**Kick-off memo: bench vise for metalworkers**

Repair shops, training workshops and maintenance crews buy hand tools from us and keep asking for a strong vise. We want a swivel-base bench vise that holds metal for sawing, filing and chiselling.

**What it must do**
- Jaws 150 mm wide, to take the soft jaws that our customers already own.
- Open to at least 150 mm, and take work at least 55 mm deep below the jaw tops.
- Grip with at least 22 kN when the user pulls the handle's end with 400 N, and keep that grip when the hand lets go.
- Travel at least 3.5 mm for each turn of the handle.
- Take the 400 N pull without lasting damage. Abuse beyond that should cost the owner a cheap part first.
- Swivel through at least 120 degrees and lock at any angle, by hand and without a loose tool. The lock must hold a 400 N sideways pull on the handle at the widest working opening.
- Let a long bar, gripped upright, hang down past the bench's front edge.
- Offer a flat of at least 60 x 70 mm for light hammering.

**Where it lives**
- On wooden or steel bench tops that are seldom quite flat, held by M10 bolts.
- Among chips, cutting oil and damp hands. Expect a little grease now and then, and no other care.

**Limits**
- At most 500 mm long when shut, 180 mm high above the bench with the handle level, and 16 kg, so that one person can lift it into place.
- 5,000 a year.
- Factory cost of 90 euros at most, complete and packed.

Processes and suppliers are open. Please come back with a layout, the load figures behind it, and a plain statement of where it falls short.

The designer's answer:

**What a 400 N pull does**

I rate the vise at 24.5 kN, a tenth over the 22 kN asked. The work pushes the jaws apart near their tops, while a screw can only pull lower down, so the grip also bends whatever guides the moving jaw. With the plates' middle 151.5 mm above the bench and the screw at 65.5 mm, the lever is 86 mm and the moment 24.5 kN × 86 mm = 2.1 kN m. That moment, more than the direct force, sizes the castings.

The height adds up as 41 mm to the slide's underside, 57 mm of slide and 62 mm of throat: 160 mm.

**One hollow slide**

Two round steel bars could guide the jaw. At 22 kN and 250 MPa they need to be about 34 mm thick, and 357 mm of the pair weighs 5.1 kg. They also need two long parallel bores. A solid iron slide of 56 x 57 mm weighs 8.1 kg over that length. An inverted channel with 8.5 mm webs weighs about 4 kg, is cast in one with the jaw, and roofs the thread against chips. The solid slide would take the vise from about 14 kg to 18 kg, so the 16 kg limit settles it.

The body's tunnel is about 129 mm long between the front of its floor and the rear of its roof. Each of these takes 2.1 kN m / 129 mm = 16.3 kN. With greased iron at a friction of 0.12, they add 2 × 0.12 × 16.3 = 3.9 kN of drag, so the screw pulls 28.4 kN. I leave 0.3 mm of play in width and height.

The moving jaw is the front one. The fixed gripping face stands 73 mm ahead of the swivel axis and the base's rim 72 mm, with no ear at the front. A long bar beside the slide then clears the bench's edge.

**Screw, nut and handle**

I choose a Tr18 x 4 thread, as the finer standard pitch of 2 mm would miss the travel asked for each turn. With 0.12 in the thread and 0.06 on a PTFE-lined washer under the head, the torque is 28.4 kN × (8 mm × 0.206 + 12.25 mm × 0.06) = 67.7 N m. The handle's end reaches 187 mm from the axis, so that takes about 360 N.

A two-start thread of 8 mm lead would close faster, but 22 kN would then need about 416 N. Its 9 degree lead angle would also exceed the thread's friction angle of 7 degrees; mine is 4.5. A greased steel washer at 0.12 in place of the lined one would take about 426 N.

The nut is a separate iron casting that butts against a sill in the tunnel's floor, so the bolt in its tail only stops it from tipping. Its 40 mm of thread lie over the sill, at the very front. A screw reaching 270 mm behind its head therefore keeps the nut full to 170 mm of opening. Between head and nut the screw is in tension and can't buckle. A spring behind the jaw's front wall, preloaded to about 160 N (19.9 N/mm × 8 mm), makes the jaw follow when the screw backs out.

The 400 N pull gives 75 N m. I size for 82 N m, which makes 30 kN at the jaws and 34 kN in the screw. The slide's lower edge then sees about 215 MPa, against a proof stress of 320 MPa for ductile iron EN-GJS-500-7. It begins to yield near 44 kN.

The handle has to give before that. An 11.5 mm bar of cold-drawn C45, with a proof stress of 560 to 650 MPa, begins to bend at 89 to 103 N m, or 32 to 37 kN at the jaws. A tempered bar of 900 MPa would hold to about 143 N m, or 52 kN, and the slide would give first. So the handle stays unhardened.

**Holding the swivel**

At 170 mm of opening the handle is 316 mm ahead of the axis, and 400 N sideways puts 126 N m on the swivel. A central bolt would sit under the nut and be reached from below the bench, so I use two lock screws with sliding bars, one each side. A 100 N pull on each bar gives 5 N m and about 2.5 kN a screw.

A flat clamp ring under the base would hold only about 90 N m. I give ring and base a 15 degree cone instead. The 5 kN becomes 5 / (sin 15° + 0.15 cos 15°) = 12.4 kN across the cone, worth 111 N m at 60 mm radius. The foot's flat face adds about 46 N m. The cone runs dry, and is steep enough to let go when the screws are eased half a turn.

**Making 5,000 a year for 90 euros**

Forging can't leave the tunnel, and welded plate needs long seams and straightening. Sand casting gives tunnel, anvil and foot in one piece, and the cost aim settles it. Grey iron is cheaper still, but I estimate 300 MPa where the wings join the necks when a bar is gripped beside the slide, above the 250 MPa at which a common grey iron breaks. Body and jaw are therefore ductile iron, and base, ring and nut are cast from the same iron, with at least 1.2 degrees of draft and 3 mm of stock at the main machined faces.

The body and jaw are cast on their sides with cores. The body's tunnel is broached. The slide's side guides are raised strips, so little is cut. The base and ring need no cores and are turned.

The lead screw is turned from quenched and tempered 42CrMo4. Handle, lock bars and lock screws are headed from wire, which wastes little. The jaw plates are C45 flat bar, serrated and hardened to about 50 HRC. I buy the plate screws, nut bolt, stop screw, washers and split pin; the spring is coiled to size.

**Putting it together**

The handle and lock bars go through their heads and have their free ends upset. Each jaw gets its plate. The nut slides into the tunnel from the rear and is bolted down. The base goes over the clamp ring, the body on the base, and the lock screws through the foot into the ring. The lead screw takes its two washers, passes the jaw's front wall, and gets spring, washer and split pin. Then the slide enters the tunnel and is wound in, and the stop screw goes through its webs from the side. Thread locker holds the plate screws, nut bolt and stop screw against hammering.

**Check against the memo**

- Jaw width: met, 150 mm. Soft jaws: not shown, until the customers' own are measured against the 150 x 17 mm plates.
- Opening: met, 170 mm with a full nut.
- Depth: met, 62 mm over the slide and 61 mm at the moving jaw's face, where the root is rounded.
- Grip of 22 kN at 400 N: met in the middle, at about 325 N. With neglected grease I estimate 410 N, just over, so the handle must grow by at least 5 mm. Missed for work held only on the outermost 20 mm of the jaws, where I estimate 20 kN as the limit.
- Grip stays on: met, by the lead angle.
- Travel: met, 4 mm a turn.
- No damage at 400 N: met for handle, screw and slide. The screw's 13.3 mm relief sees 34 kN and 56 N m, together about 320 MPa against 750. Nut and body are still to be worked out. Missed by calculation, and still to be tested, for a bar gripped beside the slide, where 27 kN could bring about 330 MPa against 320. Missed on the outermost 20 mm of the jaws, as 27 kN is above their 20 kN limit. The valley before the anvil also has a sharp edge that is pressed harder locally and must be rounded. Missed, too, when the hand winds on against the outer stop, where about 65 N shears the split pin.
- Cheap part first: met at normal friction for work gripped in the middle, as the handle bends. Missed for work gripped beside the slide, where I estimate that the wings begin to yield near 26 kN, before the handle bends at 32. Someone who goes on with a pipe can still set the slide. At the jaws' ends, 37 kN × 65 mm = 2.4 kN m also bends the slide sideways: over its section modulus of 22 cm³ that adds 109 MPa to 215 × 37 / 30 = 265 MPa, against 320. So the wings and their roots on both castings, and the slide, must grow until they outlast the handle's 37 kN wherever the work sits, which also cures the misses off the middle above. Their sections have to be worked out within the 2 kg still free.
- Swivel and lock: met, all round, with about 155 N m against 126 by calculation, while cone and foot are dry. Oiled, at a friction of 0.1, they hold only about 115 N m, a miss that longer lock bars must cure. The cone's friction is to be tested.
- Upright bar: met by 1 mm, if the rim is set flush with the bench's edge.
- Hammering flat: met, about 76 x 84 mm.
- Bench: met, three 11 mm holes for M10 bolts, and three pads that can't rock.
- Damp hands: not shown. The jaw plates, the jaws' tops and the anvil's face are bare, and need a finish or a rust test.
- Length: met, 444 mm. Height: met, 160 mm with the handle level.
- Mass: about 14 kg, to be confirmed by weighing.
- Cost: not costed, which must be done, packing included, before release. The sand castings, iron nut, headed bars and bought washers serve it.

Without an outer stop, the slide's end would start to disappear under the anvil past 199 mm, and at 214 mm the screw would leave the nut, so the jaw could be pulled out onto someone's feet. An M10 set screw, in a thread tapped through both webs of the slide, therefore meets the nut's rear end at 172 mm and presses the nut against its sill. If the hand winds on, the spring goes solid and the split pin takes the load. Its two cuts of 6.6 mm² shear at about 300 MPa, or 4 kN. That takes 4 kN × (8 mm × 0.206 + 12 mm × 0.12) = 12 N m, about 65 N at the handle's end. The stop screw then sees 2 kN × 12 mm = 24 N m over 53 mm³, or 450 MPa, against some 1400 MPa for its hardness class 45H, so it still holds the jaw. The owner loses a split pin, and has to pull the jaw open by hand until a new one is in. That won't do: the full 400 N would put about 24 kN there, so pin and stop screw must both give way to stronger parts. Two other weak spots stay open. The 23 mm screw head backs only the inner part of its washers, so the lining's inner edge is overloaded until it beds in, and the head needs a flange as wide as the thrust washer. With the vise swung over the bench, the handle must be slid through at each half turn to miss the top, and the buyer has yet to be asked about that.

The model below still has the thin wings and slide. I won't release it until both, and the other open points, are put right.

design.py (build123d, millimetres) builds the pieces and their assembly, and ends with product, the parts list, where each made piece names the folder of its shop programs. Its other words: bodies: what moves as one, the first standing still; joins: how the copies of a body hold; joints: a tree, each at 0 in the pose drawn; after: joints that move first; holds_by: the pair that keeps a setting, or hand, or load; stops: copies that meet at the end of a range; couples: gears, screws, belts and cables; springs: their two ends; order: each copy with the way it comes from, and how far; show: about six seconds of the product at work; stands: false if it is held, hung or bolted down; mounted: what a wall, door or bench holds; set: formed after fitting; edge: stands at a table's edge; yearly: how many are made in a year; spec: the ratings, loads, sizes and flows of such a product.

FILE: design.py
"""Swivel-base bench vise. The origin is on the bench, under the swivel's axis; the jaws open toward -x."""

from math import radians, sin, tan

from build123d import *


DRAFT = 1.2  # of the sand castings, from their parting
STOCK = 3  # on a casting's machined faces, at the parting
PLAY = 0.3  # of the slide in its tunnel and the spigot in the base
OPENING, RATED_OPENING = 110, 170
CLAMP_FORCE = 24500  # with ductile iron EN-GJS-500-7, and lithium grease on the threads and the guides

# Jaw plates
JAW_W, PLATE_H, PLATE_T, JAW_TOP = 150, 17, 8.5, 160
PLATE_Z = JAW_TOP - PLATE_H / 2
TOOTH_PITCH, TOOTH_DEPTH = 5, 0.6  # diamond serration
PLATE_HOLES = (-40, 40)
PLATE_SCREW_D, PLATE_HOLE, SINK_D, SUNK = 5, 5.5, 11.8, 0.3  # for ISO 10642 M5
PLATE_TAP_L, PLATE_DRILL_D, PLATE_DRILL_L = 10.2, 4.2, 11.8

# Both jaws' heads, measured back from the gripping face
HEAD_TOP, HEAD_UNDER, LEDGE, CROWN_FROM, HEAD_BACK = 158, 136, 3.5, 15.5, 18.5
WING_STEP, WING_Y, WING_TIP_Z = 22, 66, 137
BODY_WING, JAW_WING = (70, 119, 25), (95, 113, 40)  # run of the taper, height of the root, radius of the cove

# Base and clamp ring
BASE_H, BASE_R, BASE_TOP_R = 18, 72, 66.5
LIP_R, LIP_Z, WEDGE = 58.5, 15, 15  # under the lip the bore is a cone for the ring, too steep to lock itself
EAR_AT, EAR_R, EAR_H, EAR_FLARE, EAR_BLEND, EAR_FILLET, BENCH_HOLE = 83, 13, 11, 36, 60, 5, 11  # for M10 bench bolts
EAR_SUNK = 0.3  # the ears' blends run out this far inside the rim
EAR_ANGLES = (-90, 0, 90)
NOTCH_H, NOTCHES = 1.5, {-45: 36, 45: 36, 180: 56}  # angles and widths of the gaps between the pads that it stands on
RING_R, RING_Z, LAND_Z, RING_TOP, WINDOW_L, WINDOW_W = 63, 2, 7, 14, 80, 40

# Body; outlines are (x, z) on the middle plane
FIXED_FACE = -73
FOOT_R, FOOT_TOP, FOOT_ROUND, FOOT_FLARE, TOE_R, TOE_L = 65.5, 32, 3, 38, 6, 80
SPIGOT_R, SPIGOT_Z = LIP_R - PLAY / 2, 15
PANEL_Y, RIB_Y, RIB_RAMP, RIB_SWEEP = 35.5, 39.5, 45, 18
ANVIL_X, ANVIL_L, ANVIL_W, ANVIL_TOP, ANVIL_UNDER, ANVIL_ROUND = -1.5, 78, 84, 113, 101.5, 2
BODY_FRONT = [(-67, 24), (-67, 41), (-50, 116)]
BODY_THROAT = [(-51, 128), (-60, HEAD_UNDER)]
BODY_CROWN = [(-28.5, 137.5), (-8, 112)]
BODY_VALLEY = [(-4, 109.5), (0.5, 112.5)]
BODY_REAR = [(70, 109.5), (70, 104), (62.5, 99.5), (34.5, 45), (34.5, 24)]
FRONT_RIB_ROOT = [(-69, 20), (-69, 41), (-52.5, 112.5), (-28.5, 112.5), (-46, 35.5), (-10, 29.5), (-10, 20)]
FRONT_RIB_FACE = [(-64, 20), (-64, 41), (-49.5, 105), (-35, 105), (-51.5, 32), (-14, 26), (-14, 20)]
REAR_RIB = [(20, 20), (20, 48), (50, 100), (0, 100), (0, 109), (75, 109), (40, 45), (40, 20)]
SILL_X, SEAT_Z, GROOVE_W, GROOVE_R = -34, 29, 40, 10  # groove for the main nut

# Moving jaw; x is measured from its gripping face
SLIDE_Z, SLIDE_H, SLIDE_W, WEB_W = 41, 57, 56, 53  # the webs stand back from the guide strips
SLIDE_TOP = SLIDE_Z + SLIDE_H
FRONT, BROW_Z, SLIDE_END, END_RAKE = -58, 100.5, 357, 9
GUIDE_X, GUIDE_H, GUIDE_RAMP = 14, 11, 45
JAW_CROWN = [(-39.5, 138.5), (FRONT - STOCK, 105.5)]
JAW_THROAT = [(-10, HEAD_UNDER), (-16.5, 128), (-9.5, 104.5), (6, 97.5)]
CHANNEL_W, ARCH_Z, FRONT_WALL, CHANNEL_FILLET = 36, 68, 18, 3
WALL_BORE, RECESS_D, RECESS_L = 18.5, 32.5, 3.5  # the screw and its washers float in the wall and line up with the nut
STOP_X, STOP_D, STOP_L = 252, 10, 50  # set screw through both webs, behind the lead screw's tip; it halts the jaw on the main nut

# Lead screw and main nut
AXIS_Z, SCREW_HEAD_D, SCREW_HEAD_L, HEAD_CHAMFER, HANDLE_AT = 65.5, 23, 28, 1, 14
SCREW_D, LEAD, THREAD_DEPTH, GROOVE_TIP, FLANK = 18, 4, 2.25, 1.4, 15  # ISO 2904 Tr18 x 4, 7H/7e, right hand
SHANK_D, ROOT_D, NUT_BORE, NUT_ROOT_D = SCREW_D - 0.1, SCREW_D - 2 * THREAD_DEPTH, SCREW_D - LEAD, SCREW_D + 0.5
SCREW_L, RELIEF_AT, RELIEF_L, RELIEF_D, TIP_CHAMFER, HEAD_FILLET = 270, 50, 8, 13.3, 2.5, 0.4
NUT_X, NUT_L, BARREL_L, BARREL_BORE = -76, 40, 78, 19  # its thread reaches out over the sill, toward the jaw
NUT_W, NUT_BEVEL, STEP_H, TAIL_END, TAIL_H, GUSSET_H, GUSSET_L, GUSSET_R = 30, 5, 13, 61, 18.5, 26, 30, 10
BOLT_X, BOLT_D, BOLT_HOLE, BOLT_SEAT_D, BOLT_SEAT_H = 46, 10, 10.5, 22, 16.5
NUT_H, STEP_AT = AXIS_Z - SEAT_Z, SILL_X - NUT_X
THRUST_D, THRUST_T = 31, 2.75  # hardened and ground washer WS 1831
BEARING_D, BEARING_T = 32, 1.5  # plain thrust bearing, ISO 6525
SPRING_D, SPRING_WIRE, SPRING_COILS, SPRING_L, SPRING_FREE = 27, 3, 3, 22, 30
WASHER_BORE, WASHER_D, WASHER_T = 19, 30, 3
PIN_HOLE, PIN_D, PIN_L, EYE_D, EYE_H, PIN_SUNK = 3.2, 2.9, 25, 5.8, 6.4, 0.8  # ISO 1234
HEAD_GAP = THRUST_T + BEARING_T - RECESS_L
SPRING_AT = HEAD_GAP + FRONT_WALL
PIN_AT = SPRING_AT + SPRING_L + WASHER_T + PIN_D / 2

# Handle, lock screws and lock bars
HANDLE_D, HANDLE_KNOB_D, HANDLE_KNOB_L, HANDLE_HOLE = 11.5, 13.5, 7, 11.8
HANDLE_L, HANDLE_SHIFT = 205, 49
BAR_D, BAR_L, BAR_KNOB_D, BAR_KNOB_L, BAR_HOLE, BAR_SHIFT = 6, 63, 7.5, 5, 6.3, -6
KNOB_ROUND = 0.3  # of a knob's length
LOCK_Y, LOCK_HEAD_D, LOCK_HEAD_H, LOCK_ROUND, BAR_AT, LOCK_SEAT_D = 51, 14.5, 27, 2, 19, 15.5
LOCK_D, LOCK_PITCH, LOCK_L, LOCK_THREAD_L, LOCK_HOLE = 10, 1.5, 26, 23, 11

MOVING_FACE = FIXED_FACE - OPENING
SCREW_X = MOVING_FACE + FRONT - HEAD_GAP  # the head's thrust face
SCREW_GROOVE_AT = RELIEF_AT + RELIEF_L - LEAD
NUT_GROOVE_AT = (SCREW_X + SCREW_GROOVE_AT + LEAD / 2 - NUT_X) % LEAD - LEAD
LOCKS = [(0, -LOCK_Y), (0, LOCK_Y)]
FAR = 400  # beyond any piece
POINT = 1 / tan(radians(118 / 2))  # length of a drill's point over its radius
UP = (Align.CENTER, Align.CENTER, Align.MIN)


def span(x0, x1, y0, y1, z0, z1):
    return Solid.make_box(x1 - x0, y1 - y0, z1 - z0, Plane((x0, y0, z0)))


def drafted(x0, x1, z0, z1, half_width):
    """A block of a casting that is parted on the middle plane."""
    with BuildPart() as block:
        with BuildSketch(Plane.XZ), Locations((x0, z0)):
            Rectangle(x1 - x0, z1 - z0, align=Align.MIN)
        extrude(amount=half_width, both=True, taper=DRAFT)
    return block.part


def jaw_blank(way, neck_y, wing_end, root_z, cove_r):
    """A jaw from the front and from above: a neck with two coved wings, which taper back from x = 0 toward way."""
    with BuildPart() as blank:
        with BuildSketch(Plane.YZ) as front:
            half = [(neck_y, 0), (neck_y, root_z), (JAW_W / 2, WING_TIP_Z), (JAW_W / 2, FAR)]
            Polygon(*half, *[(-y, z) for y, z in half[::-1]], align=None)
            fillet(front.vertices().group_by(Axis.Y)[1], cove_r)
        extrude(amount=FAR, both=True)
        with BuildSketch():
            taper = [(HEAD_BACK, JAW_W / 2), (WING_STEP, WING_Y), (wing_end, neck_y), (FAR, neck_y), (FAR, JAW_W / 2)]
            Polygon(*[(way * x, y) for x, y in taper[::way]], align=None)
            mirror(about=Plane.XZ)
        extrude(amount=FAR, dir=(0, 0, 1), mode=Mode.SUBTRACT)
    return blank.part


def plate_seat(way):
    """What is cut from a jaw's head: its top, the step for the plate and two tapped holes."""
    with BuildPart() as seat:
        with BuildSketch(Plane.XZ):
            ledge = JAW_TOP - PLATE_H
            step = [(0, ledge), (PLATE_T, ledge), (PLATE_T, HEAD_TOP), (WING_STEP, HEAD_TOP), (WING_STEP, FAR), (0, FAR)]
            Polygon(*[(way * x, z) for x, z in step[::way]], align=None)
        extrude(amount=JAW_W, both=True)
        with Locations(*[Plane((way * PLATE_T, y, PLATE_Z), z_dir=(way, 0, 0)) for y in PLATE_HOLES]):
            Cylinder(PLATE_SCREW_D / 2, PLATE_TAP_L, align=UP)
            Cylinder(PLATE_DRILL_D / 2, PLATE_DRILL_L, align=UP)
            with Locations((0, 0, PLATE_DRILL_L)):
                Cone(PLATE_DRILL_D / 2, 0, PLATE_DRILL_D / 2 * POINT, align=UP)
    return seat.part


def thread_groove(root_d, outward, start, end):
    """The turns of a trapezoidal groove along z, cut from outside (outward = 1) or from a bore (-1)."""
    r, deep = root_d / 2, THREAD_DEPTH + PLAY
    tip, mouth = GROOVE_TIP / 2, GROOVE_TIP / 2 + deep * tan(radians(FLANK))
    with BuildPart() as turn:
        with BuildSketch(Plane.XZ):
            Polygon((r, -tip), (r + outward * deep, -mouth), (r + outward * deep, mouth), (r, tip), align=None)
        sweep(path=Edge.make_helix(LEAD, LEAD, r), is_frenet=True)
    return [Pos(0, 0, start + k * LEAD) * turn.part for k in range(int((end - start) / LEAD) + 2)]


def wedge_r(z):
    """The radius of the cone on which the clamp ring grips the base."""
    return LIP_R + (LIP_Z - z) * tan(radians(WEDGE))


def base_plan(ring_r, ear_r):
    """The base from above: a ring with its ears blended in."""
    apex, root = EAR_AT + ear_r / sin(radians(EAR_FLARE)), LIP_R - 2 * STOCK
    with BuildSketch() as ear:
        Polygon((apex, 0), *[(root, s * (apex - root) * tan(radians(EAR_FLARE))) for s in (1, -1)], align=None)
        fillet(ear.vertices().sort_by(Axis.X)[-1], ear_r)
    with BuildSketch() as plan:
        Circle(ring_r)
        with PolarLocations(0, len(EAR_ANGLES), EAR_ANGLES[0], 270):
            add(ear.sketch)
        fillet(plan.vertices().filter_by(lambda v: Vector(v).length < ring_r + 1), EAR_BLEND)
    return plan.sketch


def base_casting():
    lean, top = (BASE_R - BASE_TOP_R) / BASE_H, BASE_H + STOCK
    with BuildPart() as casting:
        for z in (-STOCK, BASE_H):
            with BuildSketch(Plane.XY.offset(z)):
                add(base_plan(BASE_R - lean * z - EAR_SUNK, EAR_R - z * tan(radians(2 * DRAFT))))
        loft(ruled=True)
        with BuildSketch(Plane.XZ) as section:
            Polygon((0, -STOCK), (FAR, -STOCK), (FAR, EAR_H), (BASE_R - lean * EAR_H, EAR_H), (BASE_TOP_R - 1, BASE_H), (0, BASE_H), align=None)
            fillet(section.vertices().sort_by_distance((BASE_R, EAR_H))[0], EAR_FILLET)
        revolve(axis=Axis.Z, mode=Mode.INTERSECT)
        with Locations((0, 0, -STOCK)):
            Cone(BASE_R + lean * STOCK, BASE_R - lean * top, STOCK + top, align=UP)
            Cone(LIP_R - STOCK, LIP_R - STOCK + 1, STOCK + top, align=UP, mode=Mode.SUBTRACT)
    return casting.part


def make_base():
    with BuildPart() as base:
        add(base_casting())
        add(span(-FAR, FAR, -FAR, FAR, 0, BASE_H), mode=Mode.INTERSECT)
        Hole(LIP_R)
        Cone(wedge_r(0), LIP_R, LIP_Z, align=UP, mode=Mode.SUBTRACT)
        with BuildSketch():
            for angle, width in NOTCHES.items():
                Rectangle(FAR, width, rotation=angle, align=(Align.MIN, Align.CENTER))
        extrude(amount=NOTCH_H, mode=Mode.SUBTRACT)
        with PolarLocations(EAR_AT, len(EAR_ANGLES), EAR_ANGLES[0], 270):
            Hole(BENCH_HOLE / 2)
    return base.part


def clamp_ring_casting():
    """Parted at its top, so it narrows downward; widest at the lock screws, where it is bent most."""
    with BuildPart() as casting:
        with BuildSketch(Plane.XY.offset(RING_TOP + STOCK)):
            Circle(RING_R)
        extrude(amount=RING_Z - RING_TOP - STOCK, taper=DRAFT)
        with BuildSketch(Plane.XY.offset(RING_Z)):
            SlotOverall(WINDOW_L, WINDOW_W)
        extrude(amount=RING_TOP + STOCK, taper=2 * DRAFT, mode=Mode.SUBTRACT)
    return casting.part


def make_clamp_ring():
    with BuildPart() as ring:
        add(clamp_ring_casting())
        with BuildSketch(Plane.XZ):
            Polygon((0, 0), (wedge_r(LAND_Z), 0), (wedge_r(LAND_Z), LAND_Z), (wedge_r(RING_TOP), RING_TOP), (0, RING_TOP), align=None)
        revolve(axis=Axis.Z, mode=Mode.INTERSECT)
        with Locations(*LOCKS):
            Hole(LOCK_D / 2, FAR)
    return ring.part


def body_casting():
    with BuildPart() as ribs:
        for y, outline in ((PANEL_Y, FRONT_RIB_ROOT), (RIB_Y, FRONT_RIB_FACE)):
            with BuildSketch(Plane.XZ.offset(y)) as rib:
                Polygon(*outline[::-1], align=None)
                fillet(rib.vertices().sort_by_distance(outline[4])[0], RIB_SWEEP)
        loft(ruled=True)
        with BuildSketch(Plane.XZ.offset(PANEL_Y)):
            Polygon(*REAR_RIB[::-1], align=None)
        extrude(amount=RIB_Y - PANEL_Y, taper=RIB_RAMP)
        with BuildSketch(Plane.YZ) as toe:
            Polygon((0, SEAT_Z), (0, SLIDE_Z), (-PANEL_Y, SLIDE_Z), (-PANEL_Y, FOOT_TOP - 1), (-LOCK_Y, SEAT_Z), align=None)
            fillet(toe.vertices().sort_by_distance((-PANEL_Y, FOOT_TOP))[0], TOE_R)
        extrude(amount=TOE_L / 2, both=True)
        mirror(about=Plane.XZ)
    with BuildPart() as anvil:
        add(drafted(ANVIL_X, ANVIL_X + ANVIL_L, ANVIL_UNDER, ANVIL_TOP + STOCK, ANVIL_W / 2))
        fillet(anvil.faces().filter_by(Plane.XZ).edges().filter_by(lambda e: e.center().Z < ANVIL_TOP), ANVIL_ROUND)
    with BuildPart() as foot:
        Cylinder(FOOT_R, FOOT_TOP + 0.2, align=UP)
        fillet(foot.edges().sort_by(Axis.Z)[-1], FOOT_ROUND)
        add(drafted(-FAR, FAR, SPIGOT_Z - STOCK, FOOT_TOP, JAW_W / 2), mode=Mode.INTERSECT)
    with BuildPart() as casting:
        with BuildSketch(Plane.XZ):
            with BuildLine():
                ledge, top = FIXED_FACE + LEDGE, HEAD_TOP + STOCK
                ThreePointArc(BODY_CROWN[-1], *BODY_VALLEY)
                Polyline(BODY_VALLEY[-1], *BODY_REAR, *BODY_FRONT)
                ThreePointArc(BODY_FRONT[-1], *BODY_THROAT)
                Polyline(BODY_THROAT[-1], (ledge, HEAD_UNDER), (ledge, top), (FIXED_FACE + CROWN_FROM, top))
                ThreePointArc((FIXED_FACE + CROWN_FROM, top), *BODY_CROWN)
            make_face()
        extrude(amount=JAW_W / 2, both=True, taper=DRAFT)
        add(Pos(FIXED_FACE, 0) * jaw_blank(1, PANEL_Y, *BODY_WING) + ribs.part, mode=Mode.INTERSECT)
        with BuildSketch(Plane.XZ):  # the front corners run out into the round foot
            Polygon((0, 0), (FOOT_R, 0), (FOOT_R, FOOT_TOP), (FOOT_R + FAR * tan(radians(FOOT_FLARE)), FAR), (0, FAR), align=None)
        revolve(axis=Axis.Z, mode=Mode.INTERSECT)
        add(foot.part)
        add(anvil.part)
    return casting.part


def make_body():
    with BuildPart() as body:
        add(body_casting())
        with BuildSketch(Plane.XZ):
            Polygon((0, 0), (FAR, 0), (FAR, BASE_H), (SPIGOT_R, BASE_H), (SPIGOT_R, SPIGOT_Z), (0, SPIGOT_Z), align=None)
        revolve(axis=Axis.Z, mode=Mode.SUBTRACT)
        add(span(ANVIL_X - 1, FAR, -FAR, FAR, ANVIL_TOP, FAR), mode=Mode.SUBTRACT)
        add(Pos(FIXED_FACE, 0) * plate_seat(1), mode=Mode.SUBTRACT)
        add(span(-FAR, FAR, -(SLIDE_W + PLAY) / 2, (SLIDE_W + PLAY) / 2, SLIDE_Z, SLIDE_TOP + PLAY), mode=Mode.SUBTRACT)
        with BuildSketch(Plane.YZ.offset(SILL_X)), Locations((0, SEAT_Z)):
            RectangleRounded(GROOVE_W, SLIDE_H, GROOVE_R, align=(Align.CENTER, Align.MIN))
        extrude(amount=FAR, mode=Mode.SUBTRACT)
        with Locations(Plane.XY.offset(SEAT_Z)):
            with Locations(*LOCKS):
                Cylinder(LOCK_SEAT_D / 2, SLIDE_Z - SEAT_Z, align=UP, mode=Mode.SUBTRACT)
                Hole(LOCK_HOLE / 2, SEAT_Z)
            with Locations((BOLT_X, 0)):
                Hole(BOLT_D / 2, SEAT_Z)
    return body.part


def channel():
    """The cored hollow of the slide, open below and at the rear."""
    with BuildPart() as hollow:
        with BuildSketch(Plane.YZ.offset(FRONT + FRONT_WALL)):
            with Locations((0, ARCH_Z)):
                Circle(CHANNEL_W / 2)
            Rectangle(CHANNEL_W, ARCH_Z, align=(Align.CENTER, Align.MIN))
        extrude(amount=SLIDE_END + FAR)
        fillet(hollow.edges().group_by(Axis.X)[0].filter_by(lambda e: e.center().Z > 1), CHANNEL_FILLET)
    return hollow.part


def moving_jaw_casting():
    with BuildPart() as guides:
        with BuildSketch(Plane.XZ.offset(WEB_W / 2)), Locations((GUIDE_X, SLIDE_TOP - GUIDE_H)):
            Rectangle(FAR, SLIDE_H, align=Align.MIN)
        extrude(amount=(SLIDE_W - WEB_W) / 2 + STOCK - 1, taper=GUIDE_RAMP)
        mirror(about=Plane.XZ)
    with BuildPart() as casting:
        with BuildSketch(Plane.XZ):
            with BuildLine():
                top, low, high = HEAD_TOP + STOCK, SLIDE_Z - STOCK, SLIDE_TOP + STOCK
                Polyline(JAW_THROAT[0], (-LEDGE, HEAD_UNDER), (-LEDGE, top), (-CROWN_FROM, top))
                ThreePointArc((-CROWN_FROM, top), *JAW_CROWN)
                Polyline(JAW_CROWN[-1], (FRONT - STOCK, low), (SLIDE_END, low), (SLIDE_END - END_RAKE, high),
                         (GUIDE_X + 1, high), (GUIDE_X - 3, JAW_THROAT[-1][1]), JAW_THROAT[-1])
                throat = ThreePointArc(*JAW_THROAT[:0:-1])
                TangentArc(throat @ 1, JAW_THROAT[0], tangent=throat % 1)
            make_face()
        extrude(amount=JAW_W / 2, both=True, taper=DRAFT)
        add(jaw_blank(-1, WEB_W / 2, *JAW_WING) + guides.part, mode=Mode.INTERSECT)
    return casting.part


def make_moving_jaw():
    with BuildPart() as jaw:
        add(moving_jaw_casting())
        add(channel(), mode=Mode.SUBTRACT)
        add(span(-FAR, FAR, -FAR, FAR, 0, SLIDE_Z), mode=Mode.SUBTRACT)
        add(span(-FAR, FRONT, -FAR, FAR, 0, BROW_Z), mode=Mode.SUBTRACT)
        add(span(GUIDE_X - 5, FAR, -FAR, FAR, 0, FAR) - span(0, FAR, -SLIDE_W / 2, SLIDE_W / 2, 0, SLIDE_TOP), mode=Mode.SUBTRACT)
        add(plate_seat(-1), mode=Mode.SUBTRACT)
        with Locations(Plane((FRONT, 0, AXIS_Z), z_dir=(-1, 0, 0))):
            CounterBoreHole(WALL_BORE / 2, RECESS_D / 2, RECESS_L, FRONT_WALL)
        with Locations((STOP_X, 0, AXIS_Z)):
            Cylinder(STOP_D / 2, 2 * SLIDE_W, rotation=(90, 0, 0), mode=Mode.SUBTRACT)
    return jaw.part

def main_nut_casting():
    """The origin is on the thread's axis, in the front face."""
    tail, low, step, chin = TAIL_END - NUT_X, -NUT_H - STOCK, STEP_AT - STOCK, STEP_H + 2 * STOCK - NUT_H
    with BuildPart() as casting:
        with BuildSketch(Plane.XZ) as side:
            Polygon((step, low), (FAR, low), (FAR, TAIL_H - NUT_H), (BARREL_L + GUSSET_L, TAIL_H - NUT_H), (BARREL_L, GUSSET_H - NUT_H),
                    (BARREL_L, NUT_W), (-STOCK, NUT_W), (-STOCK, -NUT_W / 2), (step, chin), align=None)
            fillet(side.vertices().sort_by_distance((BARREL_L, GUSSET_H - NUT_H))[0], GUSSET_R)
            fillet(side.vertices().sort_by_distance((step, chin))[0], STOCK)
        extrude(amount=NUT_W / 2, both=True, taper=DRAFT)
        with BuildSketch(Plane.YZ), Locations((0, -NUT_H)):
            SlotCenterToCenter(2 * NUT_H, NUT_W, rotation=90)
        extrude(amount=FAR, both=True, mode=Mode.INTERSECT)
        with BuildSketch():
            SlotOverall(2 * tail, NUT_W)
        extrude(amount=FAR, both=True, mode=Mode.INTERSECT)
    return casting.part

def make_main_nut():
    with BuildPart() as nut:
        add(main_nut_casting())
        with BuildSketch(Plane.YZ), Locations((0, -NUT_H)):
            Trapezoid(NUT_W - 2 * NUT_BEVEL + 4 * NUT_H, 2 * NUT_H, 135, align=(Align.CENTER, Align.MIN))
        extrude(amount=FAR, mode=Mode.INTERSECT)
        add(span(0, STEP_AT, -FAR, FAR, -FAR, STEP_H - NUT_H), mode=Mode.SUBTRACT)
        with Locations((BOLT_X - NUT_X, 0, BOLT_SEAT_H - NUT_H)):
            Cylinder(BOLT_SEAT_D / 2, NUT_H, align=UP, mode=Mode.SUBTRACT)
            Hole(BOLT_HOLE / 2, NUT_H)
        with BuildSketch():  # lead-in, core hole, and clearance behind the thread
            core, clear = NUT_BORE / 2, BARREL_BORE / 2
            Polygon((0, 0), (FAR, 0), (FAR, clear), (NUT_L + (clear - core) * POINT, clear), (NUT_L, core), (clear - core, core), (0, clear), align=None)
        revolve(axis=Axis.X, mode=Mode.SUBTRACT)
        for turn in thread_groove(NUT_ROOT_D, -1, NUT_GROOVE_AT, NUT_L):
            add(Rot(0, 90, 0) * turn, mode=Mode.SUBTRACT, clean=False)
    return nut.part


def make_lead_screw():
    """Along z, from the head's thrust face."""
    with BuildPart() as screw:
        with BuildSketch(Plane.XZ) as half:
            head, shank = SCREW_HEAD_D / 2, SHANK_D / 2
            Polygon((0, -SCREW_HEAD_L), (head, -SCREW_HEAD_L), (head, 0), (shank, 0), (shank, SCREW_L - TIP_CHAMFER),
                    (shank - TIP_CHAMFER, SCREW_L), (0, SCREW_L), align=None)
            chamfer(half.vertices().sort_by_distance((head, -SCREW_HEAD_L))[0], HEAD_CHAMFER)
            fillet(half.vertices().sort_by_distance((shank, 0))[0], HEAD_FILLET)
            with Locations((RELIEF_D / 2, RELIEF_AT)):
                Rectangle(head, RELIEF_L, align=Align.MIN, mode=Mode.SUBTRACT)
        revolve(axis=Axis.Z)
        with Locations((0, 0, -HANDLE_AT)):
            Cylinder(HANDLE_HOLE / 2, 2 * SCREW_HEAD_D, rotation=(90, 0, 0), mode=Mode.SUBTRACT)
        with Locations((0, 0, PIN_AT)):
            Cylinder(PIN_HOLE / 2, PIN_L, rotation=(0, 90, 0), mode=Mode.SUBTRACT)
        add(thread_groove(ROOT_D, 1, SCREW_GROOVE_AT, SCREW_L), mode=Mode.SUBTRACT, clean=False)
    return screw.part


def knobbed_bar(d, length, knob_d, knob_l):
    """A bar along z with an upset knob at each end."""
    with BuildPart() as bar:
        with BuildSketch(Plane.XZ) as half:
            end, cone = length / 2, (knob_d - d) / 2
            side = [(0, end), (knob_d / 2, end), (knob_d / 2, end - knob_l + cone), (d / 2, end - knob_l)]
            Polygon(*side, *[(r, -z) for r, z in side[::-1]], align=None)
            fillet(half.vertices().filter_by(lambda v: v.X > 0 and abs(v.Y) > end - cone), KNOB_ROUND * knob_l)
        revolve(axis=Axis.Z)
    return bar.part


def make_handle():
    return knobbed_bar(HANDLE_D, HANDLE_L, HANDLE_KNOB_D, HANDLE_KNOB_L)


def make_lock_bar():
    return knobbed_bar(BAR_D, BAR_L, BAR_KNOB_D, BAR_KNOB_L)


def make_lock_screw():
    with BuildPart() as screw:
        Cylinder(LOCK_HEAD_D / 2, LOCK_HEAD_H, align=UP)
        fillet(screw.edges().sort_by(Axis.Z)[-1], LOCK_ROUND)
        with Locations((0, 0, -LOCK_L)):
            Cylinder(LOCK_D / 2, LOCK_L, align=UP)
        with Locations((0, 0, BAR_AT)):
            Cylinder(BAR_HOLE / 2, 2 * LOCK_HEAD_D, rotation=(0, 90, 0), mode=Mode.SUBTRACT)
    return screw.part


def tooth_lines():
    """Where the serration's grooves cross the plate's middle line."""
    count = int((JAW_W + PLATE_H) / 2 / TOOTH_PITCH)
    return [k * TOOTH_PITCH for k in range(-count, count + 1)]


def make_jaw_plate():
    """The gripping face is z = 0."""
    with BuildPart() as groove:
        with BuildSketch(Plane.YZ):
            Polygon((0, -TOOTH_DEPTH), (2 * TOOTH_DEPTH, TOOTH_DEPTH), (-2 * TOOTH_DEPTH, TOOTH_DEPTH), align=None)
        extrude(amount=PLATE_H, both=True)
    with BuildPart() as plate:
        Box(JAW_W, PLATE_H, PLATE_T, align=(Align.CENTER, Align.CENTER, Align.MAX))
        with Locations(*[(x, 0) for x in PLATE_HOLES]):
            CounterSinkHole(PLATE_HOLE / 2, SINK_D / 2, counter_sink_angle=90)
        for angle in (45, -45):
            with Locations(*[(x, 0) for x in tooth_lines()]):
                add(groove.part, rotation=(0, 0, angle), mode=Mode.SUBTRACT)
    return plate.part


def sleeve(bore, outside, height):
    with BuildPart() as part:
        Cylinder(outside / 2, height, align=UP)
        Hole(bore / 2)
    return part.part


def make_spring():
    # The room that the fitted coil takes
    return sleeve(SPRING_D - 2 * SPRING_WIRE, SPRING_D, SPRING_L)


def make_thrust_washer():
    """It turns with the screw's head, on the bearing washer; its chamfer clears the fillet under the head."""
    with BuildPart() as washer:
        add(sleeve(SCREW_D, THRUST_D, THRUST_T))
        chamfer(washer.edges().filter_by(GeomType.CIRCLE).group_by(SortBy.RADIUS)[0], HEAD_FILLET)
    return washer.part


def make_bearing_washer():
    """Fitted dry, with its lining toward the thrust washer; its steel back grips the floor of the recess."""
    return sleeve(SCREW_D, BEARING_D, BEARING_T)


def make_spring_washer():
    return sleeve(WASHER_BORE, WASHER_D, WASHER_T)


def make_cross_pin():
    """A split pin of half-round wire, with its eye on z = 0 and its legs bent apart behind the shank."""
    gap, eye_r, eye_z, knee = 0.03, (EYE_D - PIN_D) / 2, EYE_H - EYE_D / 2, 2 * PIN_SUNK - SHANK_D - PIN_D
    with BuildPart() as pin:
        with BuildSketch():
            Circle(PIN_D / 2)
            with Locations((gap, 0)):
                Rectangle(PIN_D, PIN_D, align=(Align.MIN, Align.CENTER), mode=Mode.INTERSECT)
        with BuildLine(Plane.XZ):
            neck = TangentArc((gap, 0), (0.8 * eye_r, eye_z - 0.6 * eye_r), tangent=(0, 1))
            TangentArc(neck @ 1, (0, eye_z + eye_r), tangent=neck % 1)
            FilletPolyline((gap, 0), (gap, knee), (PIN_L + knee + PIN_D / 2, knee), radius=PIN_D)
        sweep()
        mirror(about=Plane.YZ)
    return pin.part


def make_plate_screw():
    """ISO 10642 M5 x 16."""
    head_d, head_h, length, key = 11.2, 3.1, 16, 3
    with BuildPart() as screw:
        with BuildSketch(Plane.XZ):
            Polygon((0, 0), (0, -length), (PLATE_SCREW_D / 2, -length), (PLATE_SCREW_D / 2, -head_h), (head_d / 2, 0), align=None)
        revolve(axis=Axis.Z)
        with BuildSketch():
            RegularPolygon(key / 2, 6, major_radius=False)
        extrude(amount=-2, mode=Mode.SUBTRACT)
    return screw.part


def make_nut_bolt():
    """ISO 4017 M10 x 30."""
    flats, head_h, length = 16, 6.4, 30
    with BuildPart() as bolt:
        with BuildSketch():
            RegularPolygon(flats / 2, 6, major_radius=False)
        extrude(amount=head_h)
        with Locations((0, 0, -length)):
            Cylinder(BOLT_D / 2, length, align=UP)
    return bolt.part


def make_stop_screw():
    """ISO 4026 M10 x 50, with its socket in z = 0."""
    key, deep = 5, 8
    with BuildPart() as screw:
        Cylinder(STOP_D / 2, STOP_L, align=(Align.CENTER, Align.CENTER, Align.MAX))
        with BuildSketch():
            RegularPolygon(key / 2, 6, major_radius=False)
        extrude(amount=-deep, mode=Mode.SUBTRACT)
    return screw.part


if __name__ == "__main__":
    plate, plate_screw, lock_screw, lock_bar = make_jaw_plate(), make_plate_screw(), make_lock_screw(), make_lock_bar()
    faces = [Plane((x, 0, PLATE_Z), (0, 1, 0), (way, 0, 0)).location for x, way in ((FIXED_FACE, -1), (MOVING_FACE, 1))]
    spindle = Location((SCREW_X, 0, AXIS_Z), (0, 90, 0))
    locks = [Rot(0, 0, angle) * Pos(0, -LOCK_Y, SEAT_Z) for angle in (0, 180)]
    assembly = Compound(children=[
        Location() * make_base(),  # Base-1
        Location() * make_clamp_ring(),  # Clamp ring-1
        Location() * make_body(),  # Body-1
        Pos(NUT_X, 0, AXIS_Z) * make_main_nut(),  # Main nut-1
        Pos(BOLT_X, 0, SEAT_Z + BOLT_SEAT_H) * make_nut_bolt(),  # Nut bolt-1
        Pos(MOVING_FACE, 0, 0) * make_moving_jaw(),  # Moving jaw-1
        Location((MOVING_FACE + STOP_X, -STOP_L / 2, AXIS_Z), (90, 0, 0)) * make_stop_screw(),  # Stop screw-1
        *[face * plate for face in faces],  # Jaw plate
        *[face * Pos(x, 0, -SUNK) * plate_screw for face in faces for x in PLATE_HOLES],  # Plate screw
        spindle * make_lead_screw(),  # Lead screw-1
        spindle * make_thrust_washer(),  # Thrust washer-1
        spindle * Pos(0, 0, THRUST_T) * make_bearing_washer(),  # Bearing washer-1
        spindle * Pos(0, 0, SPRING_AT) * make_spring(),  # Spring-1
        spindle * Pos(0, 0, SPRING_AT + SPRING_L) * make_spring_washer(),  # Spring washer-1
        Location((SCREW_X + PIN_AT, 0, AXIS_Z - SHANK_D / 2 + PIN_SUNK), (180, 0, 90)) * make_cross_pin(),  # Cross pin-1
        Location((SCREW_X - HANDLE_AT, HANDLE_SHIFT, AXIS_Z), (90, 0, 0)) * make_handle(),  # Handle-1
        *[lock * lock_screw for lock in locks],  # Lock screw
        *[lock * Location((BAR_SHIFT, 0, BAR_AT), (0, 90, 0)) * lock_bar for lock in locks],  # Lock bar
    ])

COAT = "#404144 paint"  # guides, seats, the anvil's face and the jaws' tops are masked and stay bright
PHOSPHATE = "blackened steel"  # manganese phosphate on iron and steel
CLOSED = OPENING  # the moving jaw's travel, from where it stands
NUT_END = NUT_X + BARREL_L - BARREL_BORE / 2 * tan(radians(DRAFT))  # at the rim of its bore, where the stop screw meets it
WIDE = NUT_END + STOP_D / 2 - (MOVING_FACE + STOP_X)  # just past the rated opening, up to which the nut is full
TURN = 360 / LEAD  # degrees for a millimetre
HANDLE_RUN = HANDLE_L / 2 - HANDLE_KNOB_L - SCREW_HEAD_D / 2 + (HANDLE_HOLE - HANDLE_D) / 2
BAR_RUN = BAR_L / 2 - BAR_KNOB_L - LOCK_HEAD_D / 2 + (BAR_HOLE - BAR_D) / 2
BAR_OUT, EASED = -BAR_RUN - BAR_SHIFT, 150  # a lock bar is drawn right out, then swung
SWUNG = {"near": 193.5, "far": 189}  # until it meets a rib; pushed through each half turn, it winds the screw right out
SIDES = ((1, "near", 1), (2, "far", -1))

product = {
    "name": "Swivel-base bench vise, 150 mm",
    "yearly": 5000,
    "pieces": {
        "Base": {"folder": "base", "material": "ductile iron", "finish": COAT},
        "Clamp ring": {"folder": "clamp_ring", "material": "ductile iron", "finish": PHOSPHATE},
        "Body": {"folder": "body", "material": "ductile iron", "finish": COAT},
        "Moving jaw": {"folder": "moving_jaw", "material": "ductile iron", "finish": COAT},
        "Main nut": {"folder": "main_nut", "material": "ductile iron", "finish": PHOSPHATE},
        "Jaw plate": {"folder": "jaw_plate", "material": "steel C45", "finish": "steel"},
        "Lead screw": {"folder": "lead_screw", "material": "alloy steel 42CrMo4", "finish": "zinc steel"},
        "Handle": {"folder": "handle", "material": "steel C45", "finish": "zinc steel", "set": True},
        "Lock screw": {"folder": "lock_screw", "material": "bolt steel 23MnB4", "finish": "zinc steel"},
        "Lock bar": {"folder": "lock_bar", "material": "alloy steel 42CrMo4", "finish": "zinc steel", "set": True},
        "Spring": {"folder": "spring", "material": "spring steel", "finish": PHOSPHATE},
        "Plate screw": {"bought": "ISO10642 M5x16"},
        "Nut bolt": {"bought": "ISO4017 M10x30"},
        "Stop screw": {"bought": "set screw ISO 4026 M10 x 50, 45H, blackened", "material": "alloy steel 45H", "finish": "blackened steel", "grams": 24},
        "Thrust washer": {"bought": "thrust washer WS 1831, 18 x 31 x 2.75, hardened and ground", "material": "bearing steel 100Cr6", "finish": "ground steel", "grams": 11},
        "Bearing washer": {"bought": "composite thrust washer ISO 6525 18 x 32 x 1.5, 250 MPa at rest, 140 MPa turning slowly",
                           "material": "mild steel strip with sintered bronze and PTFE lining", "finish": "tin-plated steel", "grams": 6},
        "Spring washer": {"bought": "washer ISO 7092 18, zinc-plated steel", "material": "mild steel", "finish": "zinc steel", "grams": 10},
        "Cross pin": {"bought": "opened split pin ISO1234 3.2 x 25, in 18 mm pin, zinc-plated steel", "material": "mild steel", "finish": "zinc steel", "grams": 1.7, "set": True},
    },
    "bodies": {
        "base": ["Base-1"],
        "body": ["Body-1", "Main nut-1", "Nut bolt-1", "Jaw plate-1", "Plate screw-1", "Plate screw-2"],
        "ring": ["Clamp ring-1"],
        "jaw": ["Moving jaw-1", "Jaw plate-2", "Plate screw-3", "Plate screw-4", "Bearing washer-1", "Stop screw-1"],
        "screw": ["Lead screw-1", "Thrust washer-1", "Spring-1", "Spring washer-1", "Cross pin-1"],  # spring and washers float on the shank
        "handle": ["Handle-1"],
        **{f"{side} lock": [f"Lock screw-{n}"] for n, side, _ in SIDES},
        **{f"{side} bar": [f"Lock bar-{n}"] for n, side, _ in SIDES},
    },
    # Thread locker, against hammer blows
    "joins": [["Nut bolt-1", "Body-1", "glue"],
              ["Stop screw-1", "Moving jaw-1", "glue"],
              *[[f"Plate screw-{n}", jaw, "glue"] for n, jaw in enumerate(2 * ["Body-1"] + 2 * ["Moving jaw-1"], 1)]],
    "joints": [
        # The ring wedges dry in the base's cone; it has no stop, so the body turns all round
        {"name": "swivel", "type": "hinge", "on": "base", "moves": "body", "at": [0, 0, BASE_H], "axis": [0, 0, 1],
         "after": {"near bar": BAR_OUT, "far bar": BAR_OUT, "far lock": EASED, "near lock": EASED}, "holds_by": ["Clamp ring-1", "Base-1"]},
        {"name": "jaw", "type": "slide", "on": "body", "moves": "jaw", "at": [0, 0, AXIS_Z], "axis": [1, 0, 0], "range": [WIDE, CLOSED]},
        # The spring's friction holds the idle screw; on the work it is the thread that locks itself
        {"name": "screw", "type": "hinge", "on": "jaw", "moves": "screw", "at": [SCREW_X, 0, AXIS_Z], "axis": [1, 0, 0],
         "range": [WIDE * TURN, CLOSED * TURN], "holds_by": ["Spring-1", "Moving jaw-1"]},
        # The handle and the lock bars also spin in their holes
        {"name": "handle", "type": "slide", "on": "screw", "moves": "handle", "at": [SCREW_X - HANDLE_AT, 0, AXIS_Z], "axis": [0, 1, 0],
         "range": [-HANDLE_RUN - HANDLE_SHIFT, HANDLE_RUN - HANDLE_SHIFT], "holds_by": "hand"},
        # The ring hangs on the lock screws: the far one is eased first, and the near one then lets it sink out of its cone
        {"name": "ring", "type": "slide", "on": "body", "moves": "ring", "at": [0, 0, RING_TOP], "axis": [0, 0, 1], "range": [-RING_Z, 0]},
        {"name": "far lock", "type": "screw", "on": "ring", "moves": "far lock", "at": [0, LOCK_Y, SEAT_Z], "axis": [0, 0, 1],
         "pitch": LOCK_PITCH, "range": [0, SWUNG["far"]], "after": {"far bar": BAR_OUT}},
        {"name": "near lock", "type": "hinge", "on": "body", "moves": "near lock", "at": [0, -LOCK_Y, SEAT_Z], "axis": [0, 0, 1],
         "range": [0, SWUNG["near"]], "after": {"near bar": BAR_OUT, "far bar": BAR_OUT, "far lock": SWUNG["far"]}},
        *[{"name": f"{side} bar", "type": "slide", "on": f"{side} lock", "moves": f"{side} bar", "at": [0, -way * LOCK_Y, SEAT_Z + BAR_AT],
           "axis": [way, 0, 0], "range": [BAR_OUT, BAR_RUN - BAR_SHIFT], "holds_by": "hand"} for _, side, way in SIDES],
    ],
    "couples": [{"follows": "jaw", "drive": "screw", "ratio": 1 / TURN, "between": ["Main nut-1", "Lead screw-1"]},
                {"follows": "ring", "drive": "near lock", "ratio": -LOCK_PITCH / 360, "between": ["Clamp ring-1", "Lock screw-1"]}],
    "stops": [{"joint": "jaw", "at": CLOSED, "between": ["Jaw plate-2", "Jaw plate-1"]},
              {"joint": "jaw", "at": WIDE, "between": ["Stop screw-1", "Main nut-1"]},
              {"joint": "ring", "at": 0, "between": ["Clamp ring-1", "Base-1"]},
              {"joint": "far lock", "at": 0, "between": ["Lock screw-2", "Body-1"]},
              *[{"joint": f"{side} lock", "at": SWUNG[side], "between": [f"Lock bar-{n}", "Body-1"]} for n, side, _ in SIDES]],
    "springs": [{"copy": "Spring-1", "from": ["jaw", [SCREW_X + SPRING_AT, 0, AXIS_Z]], "to": ["screw", [SCREW_X + SPRING_AT + SPRING_L, 0, AXIS_Z]]}],
    "order": [
        {"put": ["Clamp ring-1"]},
        {"put": ["Base-1"], "from": [0, 0, 1], "travel": 30},
        {"group": "body", "steps": [
            {"put": ["Body-1"]},
            {"put": ["Jaw plate-1"], "from": [-1, 0, 0], "travel": 30},
            {"put": ["Plate screw-1", "Plate screw-2"], "from": [-1, 0, 0], "travel": 30},
            {"put": ["Main nut-1"], "from": [1, 0, 0], "travel": 160},
            {"put": ["Nut bolt-1"], "path": [[0, 0, 35], [50, 0, 0]]}]},
        {"put": ["@body"], "from": [0, 0, 1], "travel": 30},
        # Each lock bar is upset in its screw, which is then wound in by half turns
        *[step for n, side, way in SIDES for step in (
            {"group": f"{side} lock", "steps": [{"put": [f"Lock screw-{n}"]}, {"put": [f"Lock bar-{n}"], "from": [way, 0, 0], "travel": 70}]},
            {"put": [f"@{side} lock"], "path": [[0, 0, 35], [0, -way * 50, 0]]})],
        {"group": "jaw", "steps": [
            {"put": ["Moving jaw-1"]},
            {"put": ["Jaw plate-2"], "from": [1, 0, 0], "travel": 30},
            {"put": ["Plate screw-3", "Plate screw-4"], "from": [1, 0, 0], "travel": 30},
            {"group": "screw", "steps": [
                {"put": ["Lead screw-1"]},
                {"put": ["Handle-1"], "from": [0, -1, 0], "travel": 180},
                {"put": ["Thrust washer-1"], "from": [1, 0, 0], "travel": 280},
                {"put": ["Bearing washer-1"], "from": [1, 0, 0], "travel": 280}]},
            {"put": ["@screw"], "from": [-1, 0, 0], "travel": 280},
            {"put": ["Spring-1"], "from": [1, 0, 0], "travel": 420},
            {"put": ["Spring washer-1"], "from": [1, 0, 0], "travel": 400},  # a fork holds it against the spring for the pin
            {"put": ["Cross pin-1"], "from": [0, 0, -1], "travel": 50}]},  # half a turn of the screw brings its legs down to be opened
        {"put": ["@jaw"], "from": [-1, 0, 0], "travel": 260},  # pushed in up to the nut, then wound in
        {"put": ["Stop screw-1"], "from": [0, -1, 0], "travel": 80},  # behind the body's side, where a key reaches it
    ],
    "show": [
        {"move": {"screw": CLOSED * TURN}, "seconds": 3.5, "steady": True},
        {"move": {"near bar": BAR_OUT, "far bar": BAR_OUT}, "seconds": 0.4},
        {"move": {"near lock": EASED, "far lock": EASED}, "seconds": 0.7},
        {"move": {"swivel": 60}, "seconds": 1.2},
        {"move": {"near lock": 0, "far lock": 0}, "seconds": 0.7},
    ],
    "spec": {
        "grams": 13500,
        "size": [None, None, JAW_TOP],
        "work": [{"drive": "screw", "by": "arm", "out": "jaw", "travel": RATED_OPENING, "newtons": CLAMP_FORCE}],
        "loads": [*[{"on": f"Jaw plate-{n}", "newtons": CLAMP_FORCE, "way": [way, 0, 0], "at": [x, 0, PLATE_Z]}
                    for n, x, way in ((1, FIXED_FACE, 1), (2, MOVING_FACE, -1))],
                  # The most that a hand puts on them; the rated force takes 67 N m, and 5 N m on each lock holds 150 N m on the swivel
                  {"joint": "screw", "newton_metres": 82}, {"joint": "near lock", "newton_metres": 12}],
    },
    "stands": False,
    "mounted": ["Base-1"],
    "edge": [-1, 0, BASE_R],
}
